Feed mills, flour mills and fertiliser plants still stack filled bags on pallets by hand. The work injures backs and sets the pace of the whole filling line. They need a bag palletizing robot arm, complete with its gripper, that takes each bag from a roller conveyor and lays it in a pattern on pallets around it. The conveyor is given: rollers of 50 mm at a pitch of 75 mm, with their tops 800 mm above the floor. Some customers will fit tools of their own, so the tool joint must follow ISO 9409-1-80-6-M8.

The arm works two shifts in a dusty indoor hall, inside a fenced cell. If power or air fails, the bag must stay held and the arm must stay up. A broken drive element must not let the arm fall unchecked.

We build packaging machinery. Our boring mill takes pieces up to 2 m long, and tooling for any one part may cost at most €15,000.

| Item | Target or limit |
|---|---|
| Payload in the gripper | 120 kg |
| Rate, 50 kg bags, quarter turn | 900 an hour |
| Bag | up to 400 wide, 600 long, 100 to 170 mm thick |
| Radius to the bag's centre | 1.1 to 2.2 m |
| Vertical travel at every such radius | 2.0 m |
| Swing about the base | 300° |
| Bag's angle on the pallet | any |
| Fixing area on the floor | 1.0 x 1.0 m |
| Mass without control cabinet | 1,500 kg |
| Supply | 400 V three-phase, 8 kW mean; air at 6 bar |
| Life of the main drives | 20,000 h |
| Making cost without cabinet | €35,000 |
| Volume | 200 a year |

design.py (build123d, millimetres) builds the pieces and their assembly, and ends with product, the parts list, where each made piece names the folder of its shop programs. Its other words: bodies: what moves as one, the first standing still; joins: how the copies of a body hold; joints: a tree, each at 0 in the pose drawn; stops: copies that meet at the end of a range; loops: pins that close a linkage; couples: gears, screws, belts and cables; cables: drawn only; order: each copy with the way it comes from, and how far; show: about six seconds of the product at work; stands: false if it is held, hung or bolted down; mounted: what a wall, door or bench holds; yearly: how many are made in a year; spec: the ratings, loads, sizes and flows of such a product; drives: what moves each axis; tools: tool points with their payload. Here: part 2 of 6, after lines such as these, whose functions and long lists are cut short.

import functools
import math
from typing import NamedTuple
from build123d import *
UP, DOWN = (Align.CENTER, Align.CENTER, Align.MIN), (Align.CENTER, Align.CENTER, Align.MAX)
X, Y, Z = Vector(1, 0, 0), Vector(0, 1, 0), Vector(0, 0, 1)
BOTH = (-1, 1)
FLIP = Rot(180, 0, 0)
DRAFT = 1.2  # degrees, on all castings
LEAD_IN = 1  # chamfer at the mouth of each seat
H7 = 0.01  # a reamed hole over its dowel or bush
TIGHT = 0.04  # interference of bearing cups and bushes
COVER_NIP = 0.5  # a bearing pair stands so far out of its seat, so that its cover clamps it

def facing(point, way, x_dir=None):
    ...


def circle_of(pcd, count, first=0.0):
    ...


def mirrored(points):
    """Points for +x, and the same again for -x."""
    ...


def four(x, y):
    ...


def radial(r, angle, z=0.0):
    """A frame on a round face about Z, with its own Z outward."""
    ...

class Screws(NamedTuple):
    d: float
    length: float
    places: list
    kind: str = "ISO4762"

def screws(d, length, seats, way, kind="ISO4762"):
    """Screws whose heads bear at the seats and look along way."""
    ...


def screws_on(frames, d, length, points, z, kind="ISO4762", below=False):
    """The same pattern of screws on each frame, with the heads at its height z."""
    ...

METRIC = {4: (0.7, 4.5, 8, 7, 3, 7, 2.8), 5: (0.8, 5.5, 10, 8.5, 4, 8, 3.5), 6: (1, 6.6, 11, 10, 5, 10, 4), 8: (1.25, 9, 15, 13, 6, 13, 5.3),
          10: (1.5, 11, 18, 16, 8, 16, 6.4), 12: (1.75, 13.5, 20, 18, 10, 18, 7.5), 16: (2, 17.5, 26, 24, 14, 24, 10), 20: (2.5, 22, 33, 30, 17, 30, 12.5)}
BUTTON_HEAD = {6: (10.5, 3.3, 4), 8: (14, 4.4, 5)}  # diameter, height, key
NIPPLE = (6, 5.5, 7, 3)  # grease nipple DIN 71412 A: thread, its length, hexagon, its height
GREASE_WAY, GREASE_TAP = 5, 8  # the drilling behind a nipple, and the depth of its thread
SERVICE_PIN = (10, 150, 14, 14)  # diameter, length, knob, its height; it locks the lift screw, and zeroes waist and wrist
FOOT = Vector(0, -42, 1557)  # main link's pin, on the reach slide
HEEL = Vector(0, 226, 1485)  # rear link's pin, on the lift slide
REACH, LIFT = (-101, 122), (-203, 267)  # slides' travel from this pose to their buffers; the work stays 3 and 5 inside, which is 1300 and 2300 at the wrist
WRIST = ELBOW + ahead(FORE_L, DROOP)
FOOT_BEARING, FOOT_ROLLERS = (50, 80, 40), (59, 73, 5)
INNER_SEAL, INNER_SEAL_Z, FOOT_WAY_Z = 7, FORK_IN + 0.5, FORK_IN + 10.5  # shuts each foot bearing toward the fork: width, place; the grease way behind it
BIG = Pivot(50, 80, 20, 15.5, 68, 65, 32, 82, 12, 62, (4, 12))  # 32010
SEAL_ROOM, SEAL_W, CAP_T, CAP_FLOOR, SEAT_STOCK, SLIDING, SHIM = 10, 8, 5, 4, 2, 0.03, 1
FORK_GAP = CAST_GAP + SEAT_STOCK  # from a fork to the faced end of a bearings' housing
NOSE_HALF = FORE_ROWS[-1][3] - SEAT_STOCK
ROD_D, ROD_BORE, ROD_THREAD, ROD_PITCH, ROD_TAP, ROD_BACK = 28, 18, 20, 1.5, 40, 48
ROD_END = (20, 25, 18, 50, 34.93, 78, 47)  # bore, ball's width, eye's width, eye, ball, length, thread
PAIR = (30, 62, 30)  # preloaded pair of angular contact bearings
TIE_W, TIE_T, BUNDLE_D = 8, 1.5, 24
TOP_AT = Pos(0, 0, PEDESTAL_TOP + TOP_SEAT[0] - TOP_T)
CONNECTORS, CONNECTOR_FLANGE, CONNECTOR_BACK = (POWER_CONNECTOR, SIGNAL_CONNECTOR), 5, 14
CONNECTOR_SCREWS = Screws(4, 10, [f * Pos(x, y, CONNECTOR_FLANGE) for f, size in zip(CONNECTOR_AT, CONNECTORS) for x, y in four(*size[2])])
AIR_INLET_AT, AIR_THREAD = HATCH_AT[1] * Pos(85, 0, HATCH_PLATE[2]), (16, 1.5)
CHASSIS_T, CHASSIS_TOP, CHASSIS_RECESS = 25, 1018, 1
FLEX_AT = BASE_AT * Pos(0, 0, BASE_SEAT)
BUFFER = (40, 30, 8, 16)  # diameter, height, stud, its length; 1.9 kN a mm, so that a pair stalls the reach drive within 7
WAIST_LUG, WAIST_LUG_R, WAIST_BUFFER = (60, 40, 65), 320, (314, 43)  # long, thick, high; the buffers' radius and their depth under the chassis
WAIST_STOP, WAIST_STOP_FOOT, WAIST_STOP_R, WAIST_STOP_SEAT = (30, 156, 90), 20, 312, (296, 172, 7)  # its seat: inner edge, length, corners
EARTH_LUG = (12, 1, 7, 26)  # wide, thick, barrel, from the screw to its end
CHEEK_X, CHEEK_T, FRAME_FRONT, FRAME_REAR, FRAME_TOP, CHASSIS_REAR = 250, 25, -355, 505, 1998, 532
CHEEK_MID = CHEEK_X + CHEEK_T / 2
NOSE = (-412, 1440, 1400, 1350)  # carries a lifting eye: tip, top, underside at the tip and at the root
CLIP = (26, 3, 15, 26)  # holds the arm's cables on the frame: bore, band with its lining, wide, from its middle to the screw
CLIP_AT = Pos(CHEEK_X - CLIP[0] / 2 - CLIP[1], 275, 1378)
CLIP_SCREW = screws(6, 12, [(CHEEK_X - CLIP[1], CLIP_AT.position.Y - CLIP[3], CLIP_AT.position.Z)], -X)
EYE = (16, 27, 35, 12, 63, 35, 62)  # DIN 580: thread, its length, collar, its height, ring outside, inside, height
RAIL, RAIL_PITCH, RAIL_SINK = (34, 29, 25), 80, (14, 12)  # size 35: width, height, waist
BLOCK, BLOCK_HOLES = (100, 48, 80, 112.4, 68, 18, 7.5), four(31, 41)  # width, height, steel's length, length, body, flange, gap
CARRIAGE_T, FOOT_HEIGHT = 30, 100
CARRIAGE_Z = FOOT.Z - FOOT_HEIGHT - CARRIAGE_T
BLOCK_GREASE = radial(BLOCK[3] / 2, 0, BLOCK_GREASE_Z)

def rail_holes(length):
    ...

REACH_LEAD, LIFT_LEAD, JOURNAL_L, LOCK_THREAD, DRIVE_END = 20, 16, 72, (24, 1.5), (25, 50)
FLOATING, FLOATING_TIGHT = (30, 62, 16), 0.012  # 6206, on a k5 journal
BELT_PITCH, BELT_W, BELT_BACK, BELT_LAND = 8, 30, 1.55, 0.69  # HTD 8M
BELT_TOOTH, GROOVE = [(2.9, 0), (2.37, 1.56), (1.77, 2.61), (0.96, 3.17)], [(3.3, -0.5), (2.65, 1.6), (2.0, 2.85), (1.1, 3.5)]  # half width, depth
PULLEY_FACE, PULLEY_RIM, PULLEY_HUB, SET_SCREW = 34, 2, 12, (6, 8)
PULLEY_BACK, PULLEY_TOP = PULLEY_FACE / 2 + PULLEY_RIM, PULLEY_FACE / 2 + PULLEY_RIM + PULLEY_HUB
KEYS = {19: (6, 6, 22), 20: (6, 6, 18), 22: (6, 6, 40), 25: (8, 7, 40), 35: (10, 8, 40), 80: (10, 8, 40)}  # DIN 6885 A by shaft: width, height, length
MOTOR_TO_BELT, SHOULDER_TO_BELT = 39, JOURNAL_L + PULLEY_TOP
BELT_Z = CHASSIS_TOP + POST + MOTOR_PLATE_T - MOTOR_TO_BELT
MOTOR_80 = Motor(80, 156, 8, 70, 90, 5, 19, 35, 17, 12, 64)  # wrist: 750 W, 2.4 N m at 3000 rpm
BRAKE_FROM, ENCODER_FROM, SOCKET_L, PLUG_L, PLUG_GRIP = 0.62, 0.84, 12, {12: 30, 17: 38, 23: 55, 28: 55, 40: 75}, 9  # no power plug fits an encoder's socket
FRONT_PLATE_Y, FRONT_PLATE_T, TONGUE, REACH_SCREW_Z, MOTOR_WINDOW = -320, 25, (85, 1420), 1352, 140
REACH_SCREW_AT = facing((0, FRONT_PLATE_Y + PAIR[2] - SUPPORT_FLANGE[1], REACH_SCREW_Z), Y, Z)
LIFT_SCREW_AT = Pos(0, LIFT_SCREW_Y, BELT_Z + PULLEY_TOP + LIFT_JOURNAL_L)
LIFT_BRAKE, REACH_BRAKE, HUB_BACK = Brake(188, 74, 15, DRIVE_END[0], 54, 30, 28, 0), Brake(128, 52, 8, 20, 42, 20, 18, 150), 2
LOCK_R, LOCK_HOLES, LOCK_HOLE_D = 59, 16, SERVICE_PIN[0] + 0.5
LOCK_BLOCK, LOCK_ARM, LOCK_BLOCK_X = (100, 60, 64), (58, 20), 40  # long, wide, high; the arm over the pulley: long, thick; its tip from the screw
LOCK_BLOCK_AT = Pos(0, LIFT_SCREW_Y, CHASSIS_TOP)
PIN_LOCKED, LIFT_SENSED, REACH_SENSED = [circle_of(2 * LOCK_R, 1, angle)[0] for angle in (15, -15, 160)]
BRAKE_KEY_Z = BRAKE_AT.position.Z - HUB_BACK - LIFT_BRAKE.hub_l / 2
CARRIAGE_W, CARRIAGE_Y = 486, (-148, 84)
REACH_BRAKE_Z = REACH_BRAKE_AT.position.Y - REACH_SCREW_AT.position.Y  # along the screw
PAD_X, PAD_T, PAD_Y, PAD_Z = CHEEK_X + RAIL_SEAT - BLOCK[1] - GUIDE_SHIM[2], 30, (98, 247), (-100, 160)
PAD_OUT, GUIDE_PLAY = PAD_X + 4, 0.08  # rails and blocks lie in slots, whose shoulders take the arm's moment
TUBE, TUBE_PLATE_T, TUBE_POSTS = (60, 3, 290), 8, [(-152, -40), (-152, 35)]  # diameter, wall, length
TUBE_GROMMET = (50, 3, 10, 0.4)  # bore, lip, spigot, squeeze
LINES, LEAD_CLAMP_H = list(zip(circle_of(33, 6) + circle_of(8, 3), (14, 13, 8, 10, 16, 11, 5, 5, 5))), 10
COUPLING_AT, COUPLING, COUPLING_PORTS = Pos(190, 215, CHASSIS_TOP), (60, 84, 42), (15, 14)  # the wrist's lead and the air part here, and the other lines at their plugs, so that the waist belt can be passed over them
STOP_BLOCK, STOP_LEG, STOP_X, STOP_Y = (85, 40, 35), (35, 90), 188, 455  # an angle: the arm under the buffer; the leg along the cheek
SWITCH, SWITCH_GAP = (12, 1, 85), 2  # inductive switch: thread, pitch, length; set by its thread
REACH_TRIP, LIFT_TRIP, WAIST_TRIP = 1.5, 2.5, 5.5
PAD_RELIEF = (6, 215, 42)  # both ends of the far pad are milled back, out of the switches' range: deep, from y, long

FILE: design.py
SWITCH_AT = [*[facing((CARRIAGE_W / 2 + SWITCH_GAP, FOOT.Y - travel + edge - way * REACH_TRIP, CARRIAGE_Z + CARRIAGE_T / 2), X) for travel, edge, way in zip(REACH[::-1], CARRIAGE_Y, BOTH)],
             *[facing((PAD_OUT + SWITCH_GAP, STOP_Y, HEEL.Z + travel + edge - way * (PAD_RELIEF[2] + LIFT_TRIP)), X) for travel, edge, way in zip(LIFT, PAD_Z, BOTH)],
             *[FLEX_AT * Pos(-WAIST_STOP_R + 5, s * (WAIST_LUG[1] / 2 + BUFFER[1] + WAIST_TRIP), WAIST_STOP[2] + SWITCH_GAP) for s in BOTH]]  # the waist's two see the top of its stop
SWITCH_NUT_AT = [facing((CHEEK_X + CHEEK_T, f.position.Y, f.position.Z), X) for f in SWITCH_AT[:4]]
WAIST_NUT_AT = [Pos(f.position.X, f.position.Y, CHASSIS_TOP) for f in SWITCH_AT[4:]]
# A belt switch counts the holes of each screw's pulley, 1 mm of lift or 1.25 of reach apart. When the count and the motor's encoder differ by one hole,
# the belt has broken or jumped, and the safety monitor drops all brakes
BELT_SWITCH, BELT_SWITCH_GAP = (8, 1, 70), 1  # thread, pitch, length
BELT_SWITCH_TAP = BELT_SWITCH[0] + 0.002
BELT_SWITCH_AT = [REACH_SCREW_AT * Pos(*REACH_SENSED, PULLEY_BACK - SHOULDER_TO_BELT + BELT_SWITCH_GAP), LOCK_BLOCK_AT * Pos(*LIFT_SENSED, BELT_Z + PULLEY_BACK - CHASSIS_TOP + BELT_SWITCH_GAP)]
BELT_NUT_AT = [REACH_SCREW_AT * Pos(*REACH_SENSED, COVER_NIP - PAIR[2]) * FLIP, LOCK_BLOCK_AT * Pos(*LIFT_SENSED, LOCK_BLOCK[2])]
REAR_PLATE_T, REAR_PLATE_TOP, REAR_WINDOW = 10, 1615, (330, 340, 1310)  # wide, high, middle
REAR_PLATE_AT = facing((0, FRAME_REAR, 0), Y, -X)
REAR_PLATE_SCREWS = screws(10, 30, mirrored([(CHEEK_MID, FRAME_REAR + REAR_PLATE_T, z) for z in (1090, 1240, 1390, 1540)]), Y)
# The board lies in a sealed box, whose lid is flush with the far wall: its cell is changed from outside
BOX, BOX_WALL, BOX_R, LID_T, BOX_BOSS, BOX_POST_D, LID_HOLES = (160, 240, 90), 3, 8, 8, (10, 15), 14, four(72, 112)  # boss: diameter, height
BOX_AT = facing((CHEEK_X + CHEEK_T, 410, 1500), X, Y)
LID_AT = BOX_AT * Pos(0, 0, BOX[2] - LID_T)
BOX_SCREWS, LID_SCREWS = screws_on([BOX_AT], 5, 12, four(66, 94), BOX_WALL), screws_on([LID_AT], 4, 12, LID_HOLES, LID_T - 4)
BOARD, BOARD_HOLES = (100, 170, 1.6), four(44, 79)
BOARD_ROWS, BOARD_EDGE, BOARD_PLUG_Z = (-60, -36, -12, 12, 36, 60), (44, 76), 7  # the plugs' places along the long edges; how far they stand from the middle, and above the underside
BOARD_PINS, PLUG_PEGS, PLUG_PEG_D = (35, 64), mirrored([(6.9, 73.7), (15.9, -73.7)]), 1.65  # latching plugs, JST XA at the sides and PUD at the ends: their first row of pins, and the PUD's pegs
CELL_AT, CELL_HOLES, CELL_HOLE_D = (4, 18), [(6, -2.75), (-6, -49.23)], 2.64  # AA holder: its plus pin, and its two fixing holes from there
BOARD_AT = BOX_AT * Pos(0, 0, BOX_BOSS[1])
BOARD_SCREWS = screws_on([BOARD_AT], 4, 10, BOARD_HOLES, BOARD[2])
# Every lead is plugged on from outside, at a sealed socket whose short tail runs to the board
SOCKET, TRUNK_SOCKET, SOCKET_FLANGE, GLAND_PITCH, GLAND_THREAD = (12, 16, 19), (28, 32, 36), 3, 1.5, 8  # the plug's thread, the wall's thread, hexagon
# In front four encoders and the waist's two switches; behind the slides' six; the gripper's lead above, the trunk below
SOCKET_AT = [BOARD_AT * facing((s * BOX[0] / 2, v, BOARD_PLUG_Z), X * s, Z) for s in BOTH for v in BOARD_ROWS] + [BOARD_AT * facing((0, s * BOX[1] / 2, BOARD_PLUG_Z), Y * s, X) for s in (1, -1)]
SOCKETS = [SOCKET] * (len(SOCKET_AT) - 1) + [TRUNK_SOCKET]
BOX_PLUG_AT = [f * Pos(0, 0, SOCKET_FLANGE + SOCKET_L - PLUG_GRIP) for f in SOCKET_AT]

# ---------------------------------------------------------------- Housing
SHEET, HOUSING_X, HOUSING_BEND, SLOT_X, PANEL_GAP = 2, 365, 30, 148, 0.5
HOUSING_FRONT, HOUSING_REAR, HOUSING_BOTTOM, HOUSING_TOP = -450, 550, 1000, FRAME_TOP + SHEET
HOUSING_OUTLINE = [(HOUSING_REAR, HOUSING_BOTTOM), (HOUSING_REAR, 1880), (475, HOUSING_TOP), (150, HOUSING_TOP), (HOUSING_FRONT, 1470), (HOUSING_FRONT, HOUSING_BOTTOM)]
NOTCH = (222, 1635, 450)  # for the lower rod and the cables: out to, from this height, back to
TRIM = (2, 3, 7)  # rubber on the notch's edges: thickness on each side of the sheet, before the edge, and its depth on the sheet
TRIM_GRIP = 0.1  # its jaws are sprung so far into the sheet
SLOPE = (Vector(HOUSING_OUTLINE[3]) - Vector(HOUSING_OUTLINE[4])).normalized()
NOTCH_START = Vector(HOUSING_OUTLINE[4]) + SLOPE * ((NOTCH[1] - HOUSING_OUTLINE[4][1]) / SLOPE.Y)
NOTCH_EDGE = [(NOTCH[2], HOUSING_TOP), HOUSING_OUTLINE[3], (NOTCH_START.X, NOTCH_START.Y)]
PANEL_BEND, PANEL_LIP, FRONT_PANEL_TOP, REAR_PANEL_TOP = 3, 18, 1445, 1660
FRONT_PANEL = [(HOUSING_FRONT + PANEL_LIP, FRONT_PANEL_TOP), (HOUSING_FRONT, FRONT_PANEL_TOP), (HOUSING_FRONT, HOUSING_BOTTOM)]
REAR_PANEL = [(HOUSING_REAR, HOUSING_BOTTOM), (HOUSING_REAR, REAR_PANEL_TOP), (HOUSING_REAR - PANEL_LIP, REAR_PANEL_TOP)]
HOUSING_AT, WALL_AT = Plane.YZ.location, [Plane.YZ.offset(x).location for x in (-HOUSING_X, HOUSING_X - SHEET)]
END_TRIM_AT = [HOUSING_AT * facing(Vector(*p, SLOT_X) + inward * (SHEET / 2), Z, way) for p, way, inward in ((NOTCH_EDGE[0], X, -Y), (NOTCH_EDGE[2], -SLOPE, SLOPE.cross(Z)))]  # X: onto the sheet
BOX_GAP = 2  # round the junction box, in the far wall
VENT, VENT_R, GRILLE_T, GRILLE_LAP, GRILLE_HOLE = (6, 1207, 238, 220), 45, 1.5, 14, (8.5, 12)  # y, z, wide, high; hole, pitch
GRILLE_AT = [facing((s * (HOUSING_X - SHEET), VENT[0], VENT[1]), X * -s, Y) for s in BOTH]
PANEL_SCREW_X, STANDOFF_D, STANDOFF_STUD, STANDOFF_TAP, TOMMY_HOLE = (-237, -105, 105, 237), 16, (8, 12), 20, (4.5, 6)
FRONT_SCREWS = screws(8, 16, [(x, HOUSING_FRONT, z) for x in PANEL_SCREW_X for z in (1061, 1289)], -Y, "ISO7380")
REAR_SCREWS = screws(8, 16, [(x, HOUSING_REAR, z) for x in PANEL_SCREW_X for z in (1061, 1560)], Y, "ISO7380")
FRONT_STANDOFF_L, REAR_STANDOFF_L = FRONT_PLATE_Y - HOUSING_FRONT - SHEET, HOUSING_REAR - SHEET - FRAME_REAR - REAR_PLATE_T
FRONT_STANDOFFS = Screws(*STANDOFF_STUD, [f * Pos(0, 0, -SHEET - FRONT_STANDOFF_L) for f in FRONT_SCREWS.places])
REAR_STANDOFFS = Screws(*STANDOFF_STUD, [f * Pos(0, 0, -SHEET - REAR_STANDOFF_L) for f in REAR_SCREWS.places])
SIDE_SCREW_AT, ANGLE_T, ANGLE_W, ANGLE_BEND, ANGLE_LEGS = (274, 1063), 6, 30, 6, (40, 58)
SIDE_SCREWS = Screws(6, 8, [facing((s * HOUSING_X, *SIDE_SCREW_AT), X * s) for s in BOTH], "ISO7380")
ANGLE_OUTLINE = [(-ANGLE_LEGS[0], 0), (0, 0), (0, ANGLE_LEGS[1])]
ANGLE_AT = [facing((s * (HOUSING_X - SHEET), SIDE_SCREW_AT[0], CHASSIS_TOP), Y * -s, X * s) for s in BOTH]
ANGLE_SCREWS = screws(8, 20, mirrored([(HOUSING_X - SHEET - 28, SIDE_SCREW_AT[0], CHASSIS_TOP + ANGLE_T)]), Z)
# Four eyes stand round the centre of mass, each with its ring in the line of its sling and under 400 kg. The robot is lifted with its housing off
HOOK_Y, EYE_PLACES = -80, mirrored([(CHEEK_MID, 295, HOUSING_TOP)]) + mirrored([(CHEEK_MID, -390, NOSE[1])])
EYE_AT = [facing(p, Z, (p[0], p[1] - HOOK_Y, 0)) for p in EYE_PLACES]
EYE_HOLES = Screws(EYE[0], EYE[1], EYE_AT)
# Earth: screws on pedestal and chassis; and for each half of the housing and each panel a welded stud and a screw on the frame
EARTH_STUD = (6, 12, 7.5, 1)  # thread, length, flange, its thickness
EARTH_AT = [facing((0, 270, TOP_AT.position.Z), -Z, -X), facing((60, 150, CHASSIS_TOP), Z, X), *[facing((s * 336, -55, CHASSIS_TOP), Z, -Y) for s in BOTH],
            facing((130, -338, CHASSIS_TOP), Z, X), facing((70, FRAME_REAR + REAR_PLATE_T, 1100), Y, -X)]
STUD_AT = [*[facing((s * (HOUSING_X - SHEET), -228, 1078), X * -s, Y) for s in BOTH], facing((130, HOUSING_FRONT + SHEET, 1130), Y, -Z), facing((-70, HOUSING_REAR - SHEET, 1100), -Y, X)]
EARTH_LUG_AT = EARTH_AT + [f * Pos(0, 0, EARTH_STUD[3]) for f in STUD_AT]
EARTH_SCREWS = screws_on(EARTH_AT, 6, 10, [(0, 0)], EARTH_LUG[1], "ISO4017")

# ---------------------------------------------------------------- Wrist; forward and up from its pivot
TOOL_AHEAD, WRIST_HALF, WRIST_IN, WRIST_FRONT_WALL = 155, 90, NOSE_HALF + FORK_GAP, 10
WRIST_R, WRIST_TOP, WRIST_RIM, WRIST_FLOOR, WRIST_FLOOR_FROM = 67, (126, 182, 34), 38, (-64, -44), 74
WRIST_SCOOP = (44, 88)  # blunts the rim: radius, height of its middle
WRIST_DRAINS = mirrored([(52, 88)])  # drain the floor: across, forward
WRIST_CLAMP_HOLES = [(70, 0), (125, 75)]  # hold the casting for boring
WRIST_REDUCER, WRIST_SPIGOT, WRIST_OUTPUT, WRIST_INPUT_D, WRIST_RATIO = (130, 58), (102, 22), (100, 82, 20), 32, 57
WRIST_REDUCER_AT = Pos(WRIST + Vector(0, -TOOL_AHEAD, WRIST_FLOOR[0]))
WRIST_REDUCER_SCREWS = screws_on([WRIST_REDUCER_AT], 6, 70, circle_of(117, 12, 15), -WRIST_REDUCER[1], below=True)
WRIST_MOTOR_AT = WRIST_REDUCER_AT * Pos(0, 0, WRIST_SPIGOT[1]) * Rot(0, 0, -90)
WRIST_MOTOR_SCREWS = screws_on([WRIST_MOTOR_AT], MOTOR_80.screw, 20, circle_of(MOTOR_80.pcd, 4, 45), MOTOR_80.flange)
ARCH, ARCH_FOOT, ARCH_HOLE_D = (40, 62, 34), (126, 176), 30  # deep, high, high at its ends; rear face, underside
ARCH_SEAT, ARCH_PLAY = WRIST_IN + SEAT_STOCK, 0.06  # the arch lies on ledges between two milled faces; these and its ends stay bare
ARCH_AT = facing(WRIST + Vector(0, -ARCH_FOOT[0], ARCH_FOOT[1]), -Y, X)
ARCH_SCREWS = Screws(6, 25, [facing(WRIST + Vector(s * (WRIST_HALF - 9), -ARCH_FOOT[0] - d, ARCH_FOOT[1] + h), X * s) for s in BOTH for d, h in ((9, 25), (22, 9))])
UNION, UNION_Z = (64, 26, 56), -28  # inside the front wall: wide, deep, high
UNION_PORTS = {"hose": (21, 4), "lead": (21, -7), "air": (-25, 6), "signals": (-24, -7), "fold": (4, -8)}
UNION_AT = Pos(WRIST + Vector(0, WRIST_IN + WRIST_FRONT_WALL - TOOL_AHEAD - WRIST_HALF - math.sqrt(WRIST_IN**2 - UNION[0]**2 / 4) + UNION[1] / 2, UNION_Z))
UNION_SCREWS = screws(6, 30, [WRIST + Vector(0, -TOOL_AHEAD - WRIST_HALF, z) for z in (-19, 19)], -Y, "ISO7380")
# The work ends with the forearm 85.5 degrees down. The fold switch is set to see its side at 86 and opens the stop circuit; two buffers on the arch take it at 88.5,
# with 11 to spare before metal would meet. From the monitor's creep the arm stands short of them
FOLD_SWITCH, FOLD_AT = (*SWITCH[:2], 45), facing(WRIST + Vector(NOSE_HALF + SEAT_STOCK + SWITCH_GAP, -73, 79), X)
FOLD_BUFFER = (25, 15, 6, 12)  # diameter, height, stud, its length
FOLD_BUFFERS = screws_on([ARCH_AT], *FOLD_BUFFER[2:], mirrored([(34, 30)]), 0, below=True)
FOLD_NUT_AT = FOLD_AT * Pos(0, 0, WRIST_HALF - FOLD_AT.position.X)
WRIST_ZERO_X = -79  # the service pin passes through deck and adapter into the bracket when the gripper is at 0

# ---------------------------------------------------------------- Gripper; from the middle of the tool flange
GRIP = WRIST_REDUCER_AT * Pos(0, 0, -WRIST_OUTPUT[1])
FLANGE_PCD = 80  # ISO 9409-1-80-6-M8
ADAPTER, ADAPTER_RECESS, DECK, DECK_HOLE_D = (180, 15), 3, (280, 300, 12), 104
ADAPTER_Z = ADAPTER_RECESS - ADAPTER[1]
DECK_Z = ADAPTER_Z - DECK[2]
FLANGE_SCREWS = screws_on([GRIP], 8, 25, circle_of(FLANGE_PCD, 6), ADAPTER_Z, below=True)
FLANGE_DOWEL = screws_on([GRIP], 8, 18, [(0, FLANGE_PCD / 2)], 8, "ISO2338")
SIDE_IN, SIDE_T, SIDE_END, SIDE_WAIST = 46, 20, 336, (120, -72)
SIDE_MID = SIDE_IN + SIDE_T / 2
SIDE_AT = [GRIP * facing((0, y, 0), -Y, X) for y in (-SIDE_IN, SIDE_IN + SIDE_T)]
ADAPTER_SCREWS = screws_on([GRIP], 8, 45, four(76, SIDE_MID), ADAPTER_RECESS)
DECK_SCREWS = screws_on([GRIP], 8, 30, four(125, SIDE_MID), ADAPTER_Z)
SIDE_DOWELS = screws_on([GRIP], 6, 24, four(103, SIDE_MID), ADAPTER_Z, "ISO2338")  # with the sides' milled top edges, they put the bushes in line within 0.05
COMB_SHAFT, COMB_SHAFT_D, COMB_SHAFT_L, COMB_BOSS_R = (200, -148), 25, 340, 34
TRUNNION, TRUNNION_D, TRUNNION_BOSS_R = (310, -75), 20, 26
SHAFT_BUSH, TRUNNION_BUSH = (25, 28, 21.5, 35, 1.5), (20, 23, 21.5, 30, 1.5)
# Each cylinder pulls the knee of a toggle, crank and links, 5 past its dead centre. There the load presses the piston on its end cover,
# so that the comb is locked shut whatever the swing or the air does. The stroke opens it by 50 degrees
CRANK_SHAFT, CRANK_L, CRANK_ANGLE, CRANK_R, CRANK_BOSS_R = (200, -20), 60, 25, (21, 16), 24
LEVER_L, LEVER_T, LEVER_R, LINK_L, LINK_T, LINK_R = 60, 20, (42, 16), 100, 8, 15
CLEVIS_D, LEVER_BUSH_D, TOGGLE_SLEEVE_L, CLEVIS_SCREW = 16, 18, 37, (12, 50, 10, 16, 18, 9)  # shoulder screw: shoulder, its length, thread, its length, head, its height
KNEE_FROM_SHAFT = Vector(CRANK_SHAFT) - Vector(COMB_SHAFT) + Vector(0, -CRANK_L).rotate(Axis.Z, CRANK_ANGLE)
LEVER_ANGLE = math.degrees(math.atan2(KNEE_FROM_SHAFT.X, KNEE_FROM_SHAFT.Y) + math.acos((LEVER_L**2 + KNEE_FROM_SHAFT.length**2 - LINK_L**2) / (2 * LEVER_L * KNEE_FROM_SHAFT.length)))
SLEEVE = (50, 20, 40, 8, 5)  # expansion sleeve: outside, width, its screws' circle, heads, their height. The lever's is tightened on the bench; the arms' set the tines level with the toggle locked
COMB_SPACER = (25.2, 31, SIDE_IN - SHAFT_BUSH[4] - LEVER_T / 2 - 0.2)
CRANK_SHAFT_L = 2 * (SIDE_IN + SIDE_T)
COMB_AT = [GRIP * Rot(0, 0, a) * facing((COMB_SHAFT[0], 0, COMB_SHAFT[1]), -Y, X) for a in (180, 0)]  # X outward, Y up, Z along the shaft
LEVER_AT = [f * Rot(0, 0, -LEVER_ANGLE) for f in COMB_AT]
CRANK_AT = [f * Pos(Vector(CRANK_SHAFT) - Vector(COMB_SHAFT)) * Rot(0, 0, CRANK_ANGLE + 180) for f in COMB_AT]
CLEVIS_AT, LEVER_PIN_AT = [f * Pos(0, CRANK_L, 0) for f in CRANK_AT], [f * Pos(0, LEVER_L, 0) for f in LEVER_AT]
LINK_AT = [facing(knee.position, Plane(knee).z_dir, pin.position - knee.position) for knee, pin in zip(CLEVIS_AT, LEVER_PIN_AT)]
TOGGLE_PIN_AT = [f * Pos(x, 0, 0) for f in LINK_AT for x in (0, LINK_L)]
CRANK_SET_SCREW = radial(COMB_SHAFT_D / 2 + SET_SCREW[1], -90)
CRANK_SCREWS = Screws(*SET_SCREW, [f * CRANK_SET_SCREW for f in CRANK_AT], "ISO4026")
TRUNNION_AT = [f * Pos(TRUNNION[0] - COMB_SHAFT[0], TRUNNION[1] - COMB_SHAFT[1], 0) for f in COMB_AT]
CYLINDER_AT = [facing(t.position, c.position - t.position, -Y) for t, c in zip(TRUNNION_AT, CLEVIS_AT)]
ROD_OUT = (CLEVIS_AT[0].position - TRUNNION_AT[0].position).length
CYLINDER, CYLINDER_HEAD, STROKE, CLEVIS = (63, 74, 180, 20), (88.6, 76, 32), 60, (36, 32, 54, 40)  # bore, barrel, length, rod; fork: wide, high, long, slot
PORTS = (-40, -162)
REED, REED_Z, PRESS_REED = (8, 8, 26), (-52, -112), (16, (-30, -125))  # reed switches, and their places along the barrel and on the press cylinder
ARM_Y, ARM_T, ARM_BOSS_R = 155, 20, 40
BAR, BAR_L, BAR_OUT, BAR_DOWN = 20, 560, 40, (-93, -183)
ARM_OUTLINE = [(-10, 38), (48, 30), (100, -38), (100, -108), (84, -135), (84, -196), (BAR_OUT + BAR, -196), (BAR_OUT + BAR, BAR_DOWN[0] + BAR / 2), (34, BAR_DOWN[0] + BAR / 2), (34, -64), (-20, -32)]
FINGER, FINGER_PITCH, FINGERS, FINGER_BEND = (25, 10), 75, 8, 20  # wide, thick
TINE_W, TINE_TAPER = 16, (-196, -212)  # below the lower bar a finger narrows, to pass between rollers of 50 with 4.5 to spare on each side
FINGER_OUTLINE = [(-130, -258), (BAR_OUT, -258), (BAR_OUT, -78)]
FINGER_Y = [(k - (FINGERS - 1) / 2) * FINGER_PITCH for k in range(FINGERS)]
GUIDE, GUIDE_DOWN = (630, 78, 2), -114  # the plate that squares the bag's side
BAR_SCREWS = Screws(8, 35, [f * facing((BAR_OUT, y, z), -X) for f in COMB_AT for y in BAR_DOWN for z in (-ARM_Y, ARM_Y)], "ISO7380")
FINGER_SCREWS = Screws(6, 25, [f * facing((BAR_OUT - FINGER[1] - GUIDE[2] * (y == BAR_DOWN[0]), y, z), -X) for f in COMB_AT for y in BAR_DOWN for z in FINGER_Y], "ISO7380")
GUIDE_AT = [f * facing((BAR_OUT - FINGER[1], GUIDE_DOWN, 0), -X, Z * 1) for f in COMB_AT]
PRESS_Y, PRESS_BODY, PRESS_RODS, PRESS_PLATE = 124, (120, 54, 144), (43, 20, 16, 40), (118, 44, 12)  # rods: guides from the middle, guide, piston rod, bore
PRESS = (-55, 45)  # travel from this pose: presses bags from 90 to 190 thick
PRESS_STROKE = PRESS[1] - PRESS[0]
PRESS_BAR, PRESS_BAR_X, PRESS_BAR_Z, PRESS_PAD = (30, 2, 480), 100, -231, (20, 5)  # the rubber under each bar keeps the bag from sliding
YOKE, YOKE_Z = (2 * PRESS_BAR_X - PRESS_BAR[0], 40, 8), PRESS_BAR_Z - 5  # between the bars
PRESS_AT = [GRIP * Rot(0, 0, a) * Pos(0, PRESS_Y, DECK_Z) for a in (180, 0)]
PRESS_BAR_AT = [GRIP * Pos(s * PRESS_BAR_X, 0, PRESS_BAR_Z) for s in BOTH]
PRESS_SCREWS = screws_on(PRESS_AT, 6, 25, four(19, 15), DECK[2])
YOKE_AT = [f * Pos(0, 0, YOKE_Z - DECK_Z) for f in PRESS_AT]
YOKE_SCREWS = screws_on(YOKE_AT, 8, 20, [(-20, 0), (20, 0)], 0, below=True)
SHELF, SHELF_X = (240, 132, 8), 370
SHELF_AT = [GRIP * Rot(0, 0, a) * Pos(SHELF_X, 0, DECK_Z) for a in (180, 0)]
SHELF_SCREWS = screws_on(SHELF_AT, 8, 25, [(x - SHELF_X, s * SIDE_MID) for x in (262, 285) for s in BOTH], SHELF[2])
UNIT_X, UNIT_HOLES = (-40, 92), [(0, -34), (0, 34)]  # places for a valve block and a junction block
VALVES, JUNCTION = (64, 84, 30), (44, 84, 42)
VALVE_AT = [f * Pos(UNIT_X[0], 0, SHELF[2]) for f in SHELF_AT]
JUNCTION_AT = SHELF_AT[0] * Pos(UNIT_X[1], 0, SHELF[2])  # on the near shelf only: the far one passes under the forearm
UNIT_EAR = 8
UNIT_SCREWS = screws_on([*VALVE_AT, JUNCTION_AT, COUPLING_AT], 5, 16, UNIT_HOLES, UNIT_EAR)
# The arch from the wrist to the junction block: an air hose, and a signal lead tied to its front. Each tie as x, y, z from the tool flange and the hose's way there
HOSE_D, HOSE_LEAD_D, HOSE_TIE_W, HOSE_TIE_BITE, HOSE_GLAND = 16, 6, 5, 0.5, (20, 24, 24, 16)
HOSE_TIES = [((14, -58, 276), (-0.1, 0, 1)), ((-65, -52, 492), (-0.55, 0.05, 0.83)), ((-303, -22, 567), (-0.93, 0.12, -0.35)), ((-453, 0, 366), (-0.2, 0, -1)), ((-462, 6, 122), (0, 0, -1))]
HOSE_TIE_AT = [GRIP * Plane(Vector(p), x_dir=Vector(way).cross(-Y).cross(Vector(way)), z_dir=way).location for p, way in HOSE_TIES]
HOSE_GLAND_AT = JUNCTION_AT * Pos(0, -6, JUNCTION[2])


# ================================================================ Features that many pieces share
def local(group, at):
    return Locations(*[at.inverse() * p for p in group.places])


def clearance_holes(group, at, sunk=0.0):
    """Through holes for these screws in the piece that lies at at, with counterbores sunk deep."""
    with local(group, at):
        Cylinder(METRIC[group.d][1] / 2, group.length, align=DOWN, mode=Mode.SUBTRACT)
        if sunk:
            Cylinder(METRIC[group.d][2] / 2, sunk, align=UP, mode=Mode.SUBTRACT)


def tapped_holes(group, at, beyond=None):
    """Threads for these screws, four pitches or so much beyond their tips."""
    with local(group, at):
        Cylinder(group.d / 2, group.length + (4 * METRIC[group.d][0] if beyond is None else beyond), align=DOWN, mode=Mode.SUBTRACT)


def dowel_holes(group, at, beyond=2):
    with local(group, at):
        with Locations((0, 0, -group.length / 2)):
            Cylinder((group.d + H7) / 2, group.length + 2 * beyond, mode=Mode.SUBTRACT)


def through_holes(points, d):
    with Locations(*points):
        Cylinder(d / 2, 2000, mode=Mode.SUBTRACT)


def seat(d, depth):
    """A bore down from the current places, with its lead-in."""
    Cylinder(d / 2, depth, align=DOWN, mode=Mode.SUBTRACT)
    Cone(d / 2, d / 2 + LEAD_IN, LEAD_IN, align=DOWN, mode=Mode.SUBTRACT)


def grease_ways(ways):
    """Behind each nipple: its thread, and a drilling of the given length."""
    for at, length in ways:
        with Locations(at):
            Cylinder(NIPPLE[0] / 2, GREASE_TAP, align=DOWN, mode=Mode.SUBTRACT)
            Cylinder(GREASE_WAY / 2, length, align=DOWN, mode=Mode.SUBTRACT)


def turned(profile):
    """Revolves (diameter, z) about Z."""
    with BuildSketch(Plane.XZ) as half:
        Polygon(*[(d / 2, z) for d, z in profile], align=None)
    revolve(half.sketch, Axis.Z)


def outline(points, radius=0.0, keep=()):
    """A polygon with its corners rounded, but for those numbered in keep."""
    with BuildSketch() as sketch:
        Polygon(*(points if sum(a[0] * b[1] - a[1] * b[0] for a, b in zip(points, points[1:] + points[:1])) > 0 else points[::-1]), align=None)
        if radius:
            fillet([v for v in sketch.vertices() if all(math.dist((v.X, v.Y), points[k]) > 0.01 for k in keep)], radius)
    return sketch.sketch


def hull(circles):
    """The outline drawn round circles (x, y, radius), listed counter-clockwise."""
    touch = []
    for (x0, y0, r0), (x1, y1, r1) in zip(circles, circles[1:] + circles[:1]):
        a = math.atan2(y1 - y0, x1 - x0) - math.acos((r0 - r1) / math.hypot(x1 - x0, y1 - y0))
        touch += [(x0 + r0 * math.cos(a), y0 + r0 * math.sin(a)), (x1 + r1 * math.cos(a), y1 + r1 * math.sin(a))]
    with BuildSketch() as sketch:
        Polygon(*touch, align=None)
        for x, y, r in circles:
            with Locations((x, y)):
                Circle(r)
    return sketch.sketch


def strip(corners, thickness, radius, proud=0.0):
    """The section of a bent sheet whose outer face runs through corners, turning left; proud thickens it on both sides."""
    ways = [(Vector(b) - Vector(a)).normalized() for a, b in zip(corners, corners[1:])]
    lefts = [Z.cross(w) for w in ways]
    mitres = [lefts[0], *((a + b) / (1 + a.dot(b)) for a, b in zip(lefts, lefts[1:])), lefts[-1]]
    outer, inner = [[Vector(c) + m * depth for c, m in zip(corners, mitres)] for depth in (-proud, thickness + proud)]
    with BuildSketch() as sketch:
        with BuildLine():
            FilletPolyline(*outer, radius=radius + thickness + proud)
            FilletPolyline(*inner, radius=radius - proud)
            Line(outer[0], inner[0])
            Line(outer[-1], inner[-1])
        make_face()
    return sketch.sketch


def drafted(sketch, below, above):
    """Extrudes from the parting at z = 0, with draft both ways."""
    if above:
        extrude(sketch, above, dir=Z, taper=DRAFT)
    if below:
        extrude(sketch, below, dir=-Z, taper=DRAFT)


@functools.cache
def make_ring(bore, outside, length, edge=0.5):
    with BuildPart() as ring:
        turned([(bore, 0), (outside - 2 * edge, 0), (outside, edge), (outside, length - edge), (outside - 2 * edge, length), (bore, length)])
    return ring.part


# ================================================================ Standard parts
@functools.cache
def make_screw(kind, d, length):
    head, key, flats, high = METRIC[d][3:]
    with BuildPart() as screw:
        turned([(0, 0), (d, 0), (d, 0.6 - length), (d - 1.2, -length), (0, -length)])
        if kind == "DIN6921":
            turned([(0, 0), (2.2 * d, 0), (2.2 * d, 0.15 * d), (flats - 1, 0.3 * d), (0, 0.3 * d)])
            high = d
        if kind in ("ISO4017", "DIN6921"):
            with BuildSketch():
                RegularPolygon(flats / 2, 6, major_radius=False)
            extrude(amount=high)
            return screw.part
        if kind == "ISO7380":
            head, high, key = BUTTON_HEAD[d]
            turned([(0, 0), (head, 0), (head, 0.15 * high), (0.85 * head, 0.55 * high), (0.5 * head, high), (0, high)])
        elif kind == "ISO4762":
            high = d
            turned([(0, 0), (head, 0), (head, 0.9 * d), (head - 0.2 * d, d), (0, d)])
        else:
            high, key = 0, d / 2
        with BuildSketch(Plane.XY.offset(high)):
            RegularPolygon(key / 2, 6, major_radius=False)
        extrude(amount=-0.4 * d, mode=Mode.SUBTRACT)
    return screw.part


def fitted(group):
    return [place * make_screw(group.kind, group.d, group.length) for place in group.places]


@functools.cache
def make_dowel(d, length):
    with BuildPart() as dowel:
        turned([(0, 0), (0.8 * d, 0), (d, 0.1 * d), (d, length - 0.1 * d), (0.8 * d, length), (0, length)])
    return dowel.part


def dowelled(group):
    return [place * Pos(0, 0, -group.length) * make_dowel(group.d, group.length) for place in group.places]


@functools.cache
def make_nut(d, high):
    with BuildPart() as nut:
        with BuildSketch():
            RegularPolygon(METRIC[d][5] / 2, 6, major_radius=False)
            Circle(d / 2, mode=Mode.SUBTRACT)
        extrude(amount=high)
    return nut.part


def make_thin_nut(d):
    return make_nut(d, d / 2)


@functools.cache
def make_nipple():
    d, length, across, high = NIPPLE
    with BuildPart() as nipple:
        turned([(0, -length), (d - 1, -length), (d, 0.5 - length), (d, high), (4.5, high), (4.5, high + 3), (6.5, high + 4.5), (6.5, high + 5.5), (4, high + 7.5), (0, high + 7.5)])
        with BuildSketch():
            RegularPolygon(across / 2, 6, major_radius=False)
        extrude(amount=high)
    return nipple.part


@functools.cache
def make_earth_stud():
    d, length, flange, thick = EARTH_STUD
    with BuildPart() as stud:
        turned([(0, 0), (flange, 0), (flange, thick), (d, thick), (d, length - 0.5), (d - 1, length), (0, length)])
    return stud.part


def make_service_pin():
    d, length, knob, high = SERVICE_PIN
    with BuildPart() as pin:
        turned([(0, -length), (d - 3, -length), (d - SLIDING, 3 - length), (d - SLIDING, 0), (knob, 0), (knob, high - 1), (knob - 2, high), (0, high)])
    return pin.part


@functools.cache
def make_gland(size):
    d, across, high, bore = size
    with BuildPart() as gland:
        turned([(bore, -GLAND_THREAD), (d, -GLAND_THREAD), (d, 0), (across - 1, 0), (across - 1, high - 4), (bore + 2, high), (bore, high)])
        with BuildSketch(Plane.XY, Plane.XY.offset(high / 3)):
            RegularPolygon(across / 2, 6, major_radius=False)
            Circle(bore / 2, mode=Mode.SUBTRACT)
        extrude(amount=high / 4)
    return gland.part


@functools.cache
def make_socket(size):
    nose, d, across = size
    with BuildPart() as socket:
        turned([(0, -GLAND_THREAD), (d, -GLAND_THREAD), (d, 0), (nose, 0), (nose, SOCKET_FLANGE + SOCKET_L), (0, SOCKET_FLANGE + SOCKET_L)])
        with BuildSketch():
            RegularPolygon(across / 2, 6, major_radius=False)
        extrude(amount=SOCKET_FLANGE)
    return socket.part


@functools.cache
def make_key(shaft, length=None):
    """Lies along Z, with its back at x = 0."""
    wide, high, long = KEYS[shaft]
    with BuildPart() as key:
        with BuildSketch(Plane.YZ.offset(-high)):
            SlotOverall(length or long, wide, rotation=90)
        extrude(amount=high)
    return key.part


def key_top(shaft):
    return shaft / 2 + 0.4 * KEYS[shaft][1]


def key_seat(shaft, z, length=None):
    add(Pos(key_top(shaft), 0, z) * make_key(shaft, length), mode=Mode.SUBTRACT)


def keyway(shaft):
    Box(key_top(shaft) + 0.2, KEYS[shaft][0] + 0.04, 200, align=(Align.MIN, Align.CENTER, Align.CENTER), mode=Mode.SUBTRACT)

@functools.cache
def make_bush(size):
    bore, outside, length, flange, thick = size
    with BuildPart() as bush:
        turned([(bore + 0.04, thick), (flange, thick), (flange, 0), (outside + H7 + TIGHT, 0), (outside + H7 + TIGHT, thick + 0.6 - length), (outside - 0.6, thick - length), (bore + 0.04, thick - length)])
    return bush.part


@functools.cache
def make_cup(p):
    with BuildPart() as cup:
        turned([(p.shoulder - 1, 0), (p.bearing - 2, 0), (p.bearing, 1), (p.bearing, p.cup), (p.bearing - 4, p.cup)])
    return cup.part


@functools.cache
def make_cone(p):
    with BuildPart() as cone:  # inner ring with its rollers and cage
        turned([(p.pin, 0.5), (p.pin + 8, 0.5), (p.pin + 8, 1.5), (p.shoulder - 1.06 + 1.5 * (p.bearing - 3 - p.shoulder) / p.cup, 1.5), (p.bearing - 4.06, p.cup),
                (p.bearing - 6, p.cup + 1.5), (p.spigot - 1, p.cup + 1.5), (p.spigot - 1, p.width), (p.pin + 2, p.width), (p.pin, p.width - 1)])
    return cone.part


@functools.cache
def make_seal(p):
    with BuildPart() as seal:
        turned([(p.bearing, 0), (p.bearing, SEAL_W), (p.spigot + 2, SEAL_W), (p.spigot - SLIDING, 2), (p.spigot + 2, 1), (p.spigot + 5, SEAL_W - 2), (p.bearing - 3, SEAL_W - 2), (p.bearing - 3, 0)])
    return seal.part


@functools.cache
def make_inner_seal():
    with BuildPart() as seal:
        turned([(BIG.shoulder, 0), (BIG.shoulder, INNER_SEAL), (BIG.shoulder - 3, INNER_SEAL), (BIG.shoulder - 3, 2), (BIG.pin + 5, 2), (BIG.pin + 2, INNER_SEAL - 1), (BIG.pin, INNER_SEAL - 2), (BIG.pin + 2, 0)])
    return seal.part


@functools.cache
def make_race(size, inner, rows=1):
    """One ring of a ball bearing; the balls go with the inner ring."""
    bore, outside, width = size
    track, ball = (bore + outside) / 4, (outside - bore) * 0.28
    with BuildPart() as ring:
        add(make_ring(bore, 2 * track - 0.5 * ball, width, 0.3) if inner else make_ring(2 * track + 0.5 * ball, outside, width))
        with Locations(*[(0, 0, width * (k + 0.5) / rows) for k in range(rows)]):
            Torus(track, ball / 2 + 0.03 * (not inner), mode=Mode.ADD if inner else Mode.SUBTRACT)
    return ring.part


@functools.cache
def make_roller_race(inner):
    """One ring of the short link's foot bearing; the rollers go with the inner ring and the seals with the outer."""
    (bore, outside, width), (low, high, rib) = FOOT_BEARING, FOOT_ROLLERS
    play = 0.03 * (not inner)
    with BuildPart() as ring:
        add(make_ring(bore, low, width) if inner else make_ring(low + 2 * play, outside, width, 1))
        add(Pos(0, 0, rib - play) * make_ring(low - 1, high + play, width - 2 * (rib - play)), mode=Mode.ADD if inner else Mode.SUBTRACT)
    return ring.part


@functools.cache
def make_rod_end():
    bore, wide, eye_w, eye, ball, length, thread = ROD_END
    with BuildPart() as body:
        Cylinder(eye / 2, eye_w, rotation=(90, 0, 0))
        fillet(body.edges().filter_by(GeomType.CIRCLE), 2.5)
        turned([(0, -21), (23, -21), (22, -26.5), (ROD_THREAD, thread - length), (ROD_THREAD, 1.5 - length), (ROD_THREAD - 2, -length), (0, -length)])
        Sphere(ball / 2 + 0.03, rotation=(90, 0, 0), mode=Mode.SUBTRACT)
    return body.part


@functools.cache
def make_rod_ball():
    bore, wide, _, _, ball, *_ = ROD_END
    with BuildPart() as part:
        Sphere(ball / 2, rotation=(90, 0, 0))
        Box(ball + 1, wide, ball + 1, mode=Mode.INTERSECT)
        Cylinder(bore / 2, wide, rotation=(90, 0, 0), mode=Mode.SUBTRACT)
    return part.part


@functools.cache
def make_tie():
    loop = lambda more: hull([(0, 0, ROD_D / 2 + more), ((ROD_D + BUNDLE_D) / 2 + 1, 0, BUNDLE_D / 2 + 1 + more)])
    with BuildPart() as tie:
        extrude(loop(TIE_T), TIE_W / 2, both=True)
        extrude(loop(0), TIE_W / 2, both=True, mode=Mode.SUBTRACT)
    return tie.part


@functools.cache
def make_hose_tie():
    loop = lambda more: hull([(0, 0, HOSE_D / 2 - HOSE_TIE_BITE + more), ((HOSE_D + HOSE_LEAD_D) / 2, 0, HOSE_LEAD_D / 2 - HOSE_TIE_BITE + more)])
    with BuildPart() as tie:
        extrude(loop(TIE_T), HOSE_TIE_W / 2, both=True)
        extrude(loop(0), HOSE_TIE_W / 2, both=True, mode=Mode.SUBTRACT)
    return tie.part


def make_clip():
    bore, band, wide, tab = CLIP
    with BuildPart() as clip:
        Cylinder(bore / 2 + band, wide)
        with Locations((bore / 2 + band, 0, 0)):
            Box(band, tab + wide / 2, wide, align=(Align.MAX, Align.MAX, Align.CENTER))
        through_holes([(0, 0)], bore)
        clearance_holes(CLIP_SCREW, CLIP_AT)
    return clip.part


@functools.cache
def make_earth_lug():
    wide, thick, barrel, length = EARTH_LUG
    with BuildPart() as lug:
        extrude(hull([(0, 0, wide / 2), (length - wide, 0, barrel / 2 - 0.5)]), thick)
        with Locations(facing((length, 0, barrel / 2 + 0.2), X)):
            Cylinder(barrel / 2, wide + 2, align=DOWN)
        through_holes([(0, 0)], METRIC[EARTH_SCREWS.d][1])
    return lug.part


@functools.cache
def make_grommet():
    (bore, lip, spigot, squeeze), inside = TUBE_GROMMET, TUBE[0] - 2 * TUBE[1]
    with BuildPart() as grommet:
        turned([(bore, -spigot), (inside - 1, -spigot), (inside + squeeze, 1 - spigot), (inside + squeeze, 0), (TUBE[0], 0), (TUBE[0], lip - 1), (TUBE[0] - 2, lip), (bore + 4, lip), (bore, lip - 2)])
    return grommet.part


def make_lead_clamp():
    """Slit to each hole, and squeezed on the lines as it is pushed into the tube."""
    (_, lip, _, squeeze), inside = TUBE_GROMMET, TUBE[0] - 2 * TUBE[1]
    with BuildPart() as insert:
        turned([(0, -LEAD_CLAMP_H), (inside - 1, -LEAD_CLAMP_H), (inside + squeeze, 1 - LEAD_CLAMP_H), (inside + squeeze, 0), (TUBE[0], 0), (TUBE[0], lip - 1), (TUBE[0] - 2, lip), (0, lip)])
        for spot, d in LINES:
            through_holes([spot], d)
    return insert.part


@functools.cache
def make_eye_bolt():
    d, length, collar, high, outer, inner, top = EYE
    with BuildPart() as eye:
        turned([(0, -length), (d - 2.4, -length), (d, 1.2 - length), (d, 0), (collar, 0), (collar, 0.45 * high), (8, high), (0, high)])
        with Locations((0, 0, top - outer / 2)):
            Torus((outer + inner) / 4, (outer - inner) / 4, rotation=(90, 0, 0))
    return eye.part


@functools.cache
def make_buffer(size):
    d, high, stud, length = size
    with BuildPart() as buffer:
        turned([(0, -length), (stud - 1, -length), (stud, 0.5 - length), (stud, 0), (d, 0), (d, high - 3), (d - 6, high), (0, high)])
    return buffer.part


@functools.cache
def make_switch(size):
    d, _, length = size
    with BuildPart() as switch:
        turned([(0, 0), (d - 1.5, 0), (d - 1.5, 2), (d, 2), (d, length - 6), (2 * d / 3, length - 6), (2 * d / 3, length), (0, length)])
    return switch.part


def make_connector(size, contacts):
    (wide, long, high), cut, holes = size
    with BuildPart() as housing:
        with BuildSketch():
            RectangleRounded(wide, long, 4)
        extrude(amount=CONNECTOR_FLANGE)
        with BuildSketch():
            RectangleRounded(wide - 2, cut[1] + 6, 4)
        extrude(amount=high)
        Box(cut[0] - 2, cut[1] - 2, CONNECTOR_BACK, align=DOWN)
        with Locations((0, 0, high)):
            Box(cut[0] - 2, cut[1] - 2, 18, align=DOWN, mode=Mode.SUBTRACT)
        for x, y, d in contacts:
            with Locations((x, y, high - 18)):
                Cylinder(d / 2, 12, align=UP)
        through_holes(four(*holes), METRIC[CONNECTOR_SCREWS.d][1])
    return housing.part


def make_box():
    wide, long, high = BOX
    with BuildPart() as box:
        with BuildSketch():
            RectangleRounded(wide, long, BOX_R)
        extrude(amount=high - LID_T)
        with BuildSketch(Plane.XY.offset(BOX_WALL)):
            RectangleRounded(wide - 2 * BOX_WALL, long - 2 * BOX_WALL, BOX_R - BOX_WALL)
            with Locations(*LID_HOLES):
                Circle(BOX_POST_D / 2, mode=Mode.SUBTRACT)
        extrude(amount=high, mode=Mode.SUBTRACT)
        with Locations(*BOARD_HOLES):
            Cylinder(BOX_BOSS[0] / 2, BOX_BOSS[1], align=UP)
        for group in (BOARD_SCREWS, LID_SCREWS):
            tapped_holes(group, BOX_AT)
        clearance_holes(BOX_SCREWS, BOX_AT)
        for at, size in zip(SOCKET_AT, SOCKETS):
            with Locations(BOX_AT.inverse() * at):
                Cylinder(size[1] / 2, GLAND_THREAD, align=DOWN, mode=Mode.SUBTRACT)
    return box.part


def make_lid():
    with BuildPart() as lid:  # with its gasket
        with BuildSketch():
            RectangleRounded(*BOX[:2], BOX_R)
        extrude(amount=LID_T)
        chamfer(lid.edges().group_by(Axis.Z)[-1], 1)
        with BuildSketch():
            RectangleRounded(*[size - 2 * BOX_POST_D for size in BOX[:2]], BOX_R)
        extrude(amount=LID_T - BOX_WALL, mode=Mode.SUBTRACT)
        clearance_holes(LID_SCREWS, LID_AT, LID_T)
    return lid.part


def make_air_inlet():
    with BuildPart() as inlet:
        turned([(8, -16), (AIR_THREAD[0], -16), (AIR_THREAD[0], 0), (17, 0), (17, 26), (8, 26)])
        with BuildSketch():
            RegularPolygon(11, 6, major_radius=False)
            Circle(4, mode=Mode.SUBTRACT)
        extrude(amount=8)
    return inlet.part


# ================================================================ Bought drive units
def motor_section(m):
    with BuildSketch() as section:
        RectangleRounded(m.square - 2, m.square - 2, 0.1 * m.square)
        with Locations(*circle_of(m.pcd + 3 * m.screw, 4, 45)):
            Circle(1.5 * m.screw + METRIC[m.screw][3] / 2 + 1.5, mode=Mode.SUBTRACT)
    return section.sketch


def sockets(m):
    """Power and encoder socket, Z outward."""
    return [facing((m.square / 2 - 1, 0, m.length * (BRAKE_FROM + ENCODER_FROM) / 2), X), radial(m.cap / 2, m.turn, m.length * (ENCODER_FROM + 1) / 2)]


def rotor_profile(m, play=0.0):
    core, disc, a, b = 0.5 * m.square + play, 0.6 * m.square + play, BRAKE_FROM * m.length, ENCODER_FROM * m.length
    d, e = m.shaft + play, play / 2
    return [(d, 0.14 * m.length - e), (core, 0.14 * m.length - e), (core, a - 15 + e), (d, a - 15 + e), (d, a + 12 - e), (disc, a + 12 - e), (disc, a + 18 + e), (d, a + 18 + e), (d, b + 8 + e), (0, b + 8 + e)]


def rotor_room(m):
    with BuildPart() as room:
        turned([(0, -10), (m.shaft + 0.1, -10), *rotor_profile(m, 0.1)])
    return room.part


@functools.cache
def make_stator(m):
    with BuildPart() as stator:
        with BuildSketch():
            RectangleRounded(m.square, m.square, 0.08 * m.square)
        extrude(amount=m.flange)
        extrude(motor_section(m), BRAKE_FROM * m.length)
        turned([(0, 0), (m.pilot - 0.04, 0), (m.pilot - 0.04, -2.5), (m.pilot - 1, -3), (0, -3)])
        through_holes(circle_of(m.pcd, 4, 45), METRIC[m.screw][1])
        add(rotor_room(m), mode=Mode.SUBTRACT)
    return stator.part


@functools.cache
def make_brake(m):
    with BuildPart() as brake:
        extrude(Pos(0, 0, BRAKE_FROM * m.length) * motor_section(m), (ENCODER_FROM - BRAKE_FROM) * m.length)
        with Locations(sockets(m)[0]):
            Cylinder(m.power / 2, SOCKET_L, align=UP)
        add(rotor_room(m), mode=Mode.SUBTRACT)
    return brake.part


@functools.cache
def make_encoder(m):
    with BuildPart() as encoder:
        turned([(0, ENCODER_FROM * m.length), (m.cap, ENCODER_FROM * m.length), (m.cap, m.length - 4), (m.cap - 8, m.length), (0, m.length)])
        with Locations(sockets(m)[1] * Pos(0, 0, -3)):
            Cylinder(m.signal / 2, SOCKET_L + 3, align=UP)
        add(rotor_room(m), mode=Mode.SUBTRACT)
    return encoder.part


@functools.cache
def make_rotor(m):
    with BuildPart() as rotor:
        turned([(0, -m.shaft_l), (m.shaft - 2, -m.shaft_l), (m.shaft, 1 - m.shaft_l), *rotor_profile(m)])
        key_seat(m.shaft, key_middle(m.shaft) - min(m.shaft_l, MOTOR_TO_BELT + PULLEY_BACK))
    return rotor.part


def key_middle(shaft):
    """From a shaft's end to the middle of its key."""
    return KEYS[shaft][2] / 2 + 8


@functools.cache
def make_plug(d):
    with BuildPart() as plug:
        turned([(d, 0), (d + 4, 0), (d + 4, 14), (d + 2, 15), (d + 2, PLUG_L[d] - 8), (0.7 * d, PLUG_L[d]), (0, PLUG_L[d]), (0, PLUG_GRIP), (d, PLUG_GRIP)])
    return plug.part


def plugs(m, at):
    return [at * s * Pos(0, 0, SOCKET_L - PLUG_GRIP) for s in sockets(m)]


@functools.cache
def make_pulley(teeth, bore, locks=False):
    r = teeth * BELT_PITCH / (2 * math.pi) - BELT_LAND
    tooth = [(-u, h) for u, h in GROOVE] + GROOVE[::-1]
    rim = [((r - max(h, 0)) * math.cos(a), (r - max(h, 0)) * math.sin(a)) for k in range(teeth) for u, h in tooth for a in [2 * math.pi * k / teeth + u / r]]
    with BuildPart() as pulley:
        extrude(Face(Wire.make_polygon([(x, y, -PULLEY_FACE / 2) for x, y in rim])), PULLEY_FACE, dir=Z, clean=False)
        with Locations((0, 0, (PULLEY_FACE + PULLEY_RIM) / 2), (0, 0, -(PULLEY_FACE + PULLEY_RIM) / 2)):
            Cylinder(r + 4, PULLEY_RIM)
        Cylinder(key_top(bore) + SET_SCREW[1], PULLEY_TOP, align=UP)
        through_holes([(0, 0)], bore + 0.02)
        if locks:
            through_holes(circle_of(2 * LOCK_R, LOCK_HOLES), LOCK_HOLE_D)
        keyway(bore)
        with Locations(set_screw_at(bore) * Pos(0, 0, 1)):
            Cylinder(SET_SCREW[0] / 2, SET_SCREW[1] + 1, align=DOWN, mode=Mode.SUBTRACT)
    return pulley.part


def set_screw_at(bore):
    return facing((key_top(bore) + SET_SCREW[1], 0, PULLEY_TOP - PULLEY_HUB / 2), X)


def make_belt(belt):
    (r1, r2), c = belt.radii, belt.centres
    a = math.asin((r1 - r2) / c)
    run, wrap = c * math.cos(a), r2 * (math.pi - 2 * a)

    def point(s, h):
        """s along the loop, clockwise from the top of the small pulley, h outside the pitch line."""
        if s < run:
            return (r1 + h) * math.sin(a) + s * math.cos(a), (r1 + h) * math.cos(a) - s * math.sin(a)
        if s < run + wrap:
            t = math.pi / 2 - a - (s - run) / r2
            return c + (r2 + h) * math.cos(t), (r2 + h) * math.sin(t)
        if s < 2 * run + wrap:
            return c + (r2 + h) * math.sin(a) - (s - run - wrap) * math.cos(a), -(r2 + h) * math.cos(a) - (s - run - wrap) * math.sin(a)
        t = a - math.pi / 2 - (s - 2 * run - wrap) / r1
        return (r1 + h) * math.cos(t), (r1 + h) * math.sin(t)

    tooth = [(-u, h) for u, h in BELT_TOOTH] + BELT_TOOTH[::-1]
    with BuildPart() as part:
        extrude(hull([(0, 0, r1 + BELT_BACK), (c, 0, r2 + BELT_BACK)]), BELT_W / 2, both=True)
        teeth = Wire.make_polygon([(*point((k + 0.5) * BELT_PITCH + u, -BELT_LAND - h), -BELT_W) for k in range(belt.teeth) for u, h in tooth])
        extrude(Face(teeth), 2 * BELT_W, dir=Z, clean=False, mode=Mode.SUBTRACT)
    return part.part


def rail_section(play=0.0):
    w, h, n = RAIL[0] / 2 + play, RAIL[1], RAIL[2] / 2 + play
    half = [(w, -play), (w, 0.45 * h), (n, 0.58 * h), (n, 0.68 * h), (w, 0.8 * h), (w, 0.95 * h + play), (w - 0.05 * h, h + play)]
    return Plane.YZ * outline(half + [(-y, z) for y, z in half[::-1]])


@functools.cache
def make_rail(length):
    with BuildPart() as rail:
        extrude(rail_section(), length / 2, both=True)
        with Locations(*[(x, y, RAIL[1]) for x, y in rail_holes(length)]):
            CounterBoreHole(METRIC[8][1] / 2, RAIL_SINK[0] / 2, RAIL_SINK[1])
    return rail.part


@functools.cache
def make_block():
    wide, high, steel, length, body, flange, gap = BLOCK
    with BuildPart() as block:
        with Locations((0, 0, high)):
            Box(steel, body - 2, high - gap, align=DOWN)
            Box(steel, wide, flange, align=DOWN)
        with Locations((0, 0, gap)):  # end caps with their wipers
            Box(length, body - 4, high - gap - 2, align=UP)
        extrude(rail_section(0.1), length, both=True, mode=Mode.SUBTRACT)
        through_holes(BLOCK_HOLES, METRIC[8][1])
        grease_ways([(BLOCK_GREASE, GREASE_TAP)])
    return block.part


def make_ball_screw(d, thread, journal, length, floating=0.0):
    j, end, seat_d, tail, top = PAIR[0], DRIVE_END[0], FLOATING[0] + FLOATING_TIGHT, REACH_BRAKE.bore, REACH_BRAKE_Z + 2 * HUB_BACK + REACH_BRAKE.hub_l
    tip = [(seat_d, thread), (seat_d, thread + floating - 1), (j - 2, thread + floating), (tail, thread + floating), (tail, top - 1), (tail - 2, top), (0, top)] if floating else [(0, thread)]
    with BuildPart() as screw:  # the ball thread at its major diameter
        turned([(0, -journal - length), (end - 2, -journal - length), (end, 1 - journal - length), (end, -journal), (j - 2, -journal), (j, 1 - journal), (j, 0),
                (d - 1, 0), (d, 0.5), (d, thread - 1), (d - 2, thread), *tip])
        key_seat(end, key_middle(end) - journal - DRIVE_END[1])
        if floating:
            key_seat(tail, REACH_BRAKE_Z + hub_middle(REACH_BRAKE))
        else:
            key_seat(end, BRAKE_KEY_Z - LIFT_SCREW_AT.position.Z, LIFT_BRAKE.key)
    return screw.part
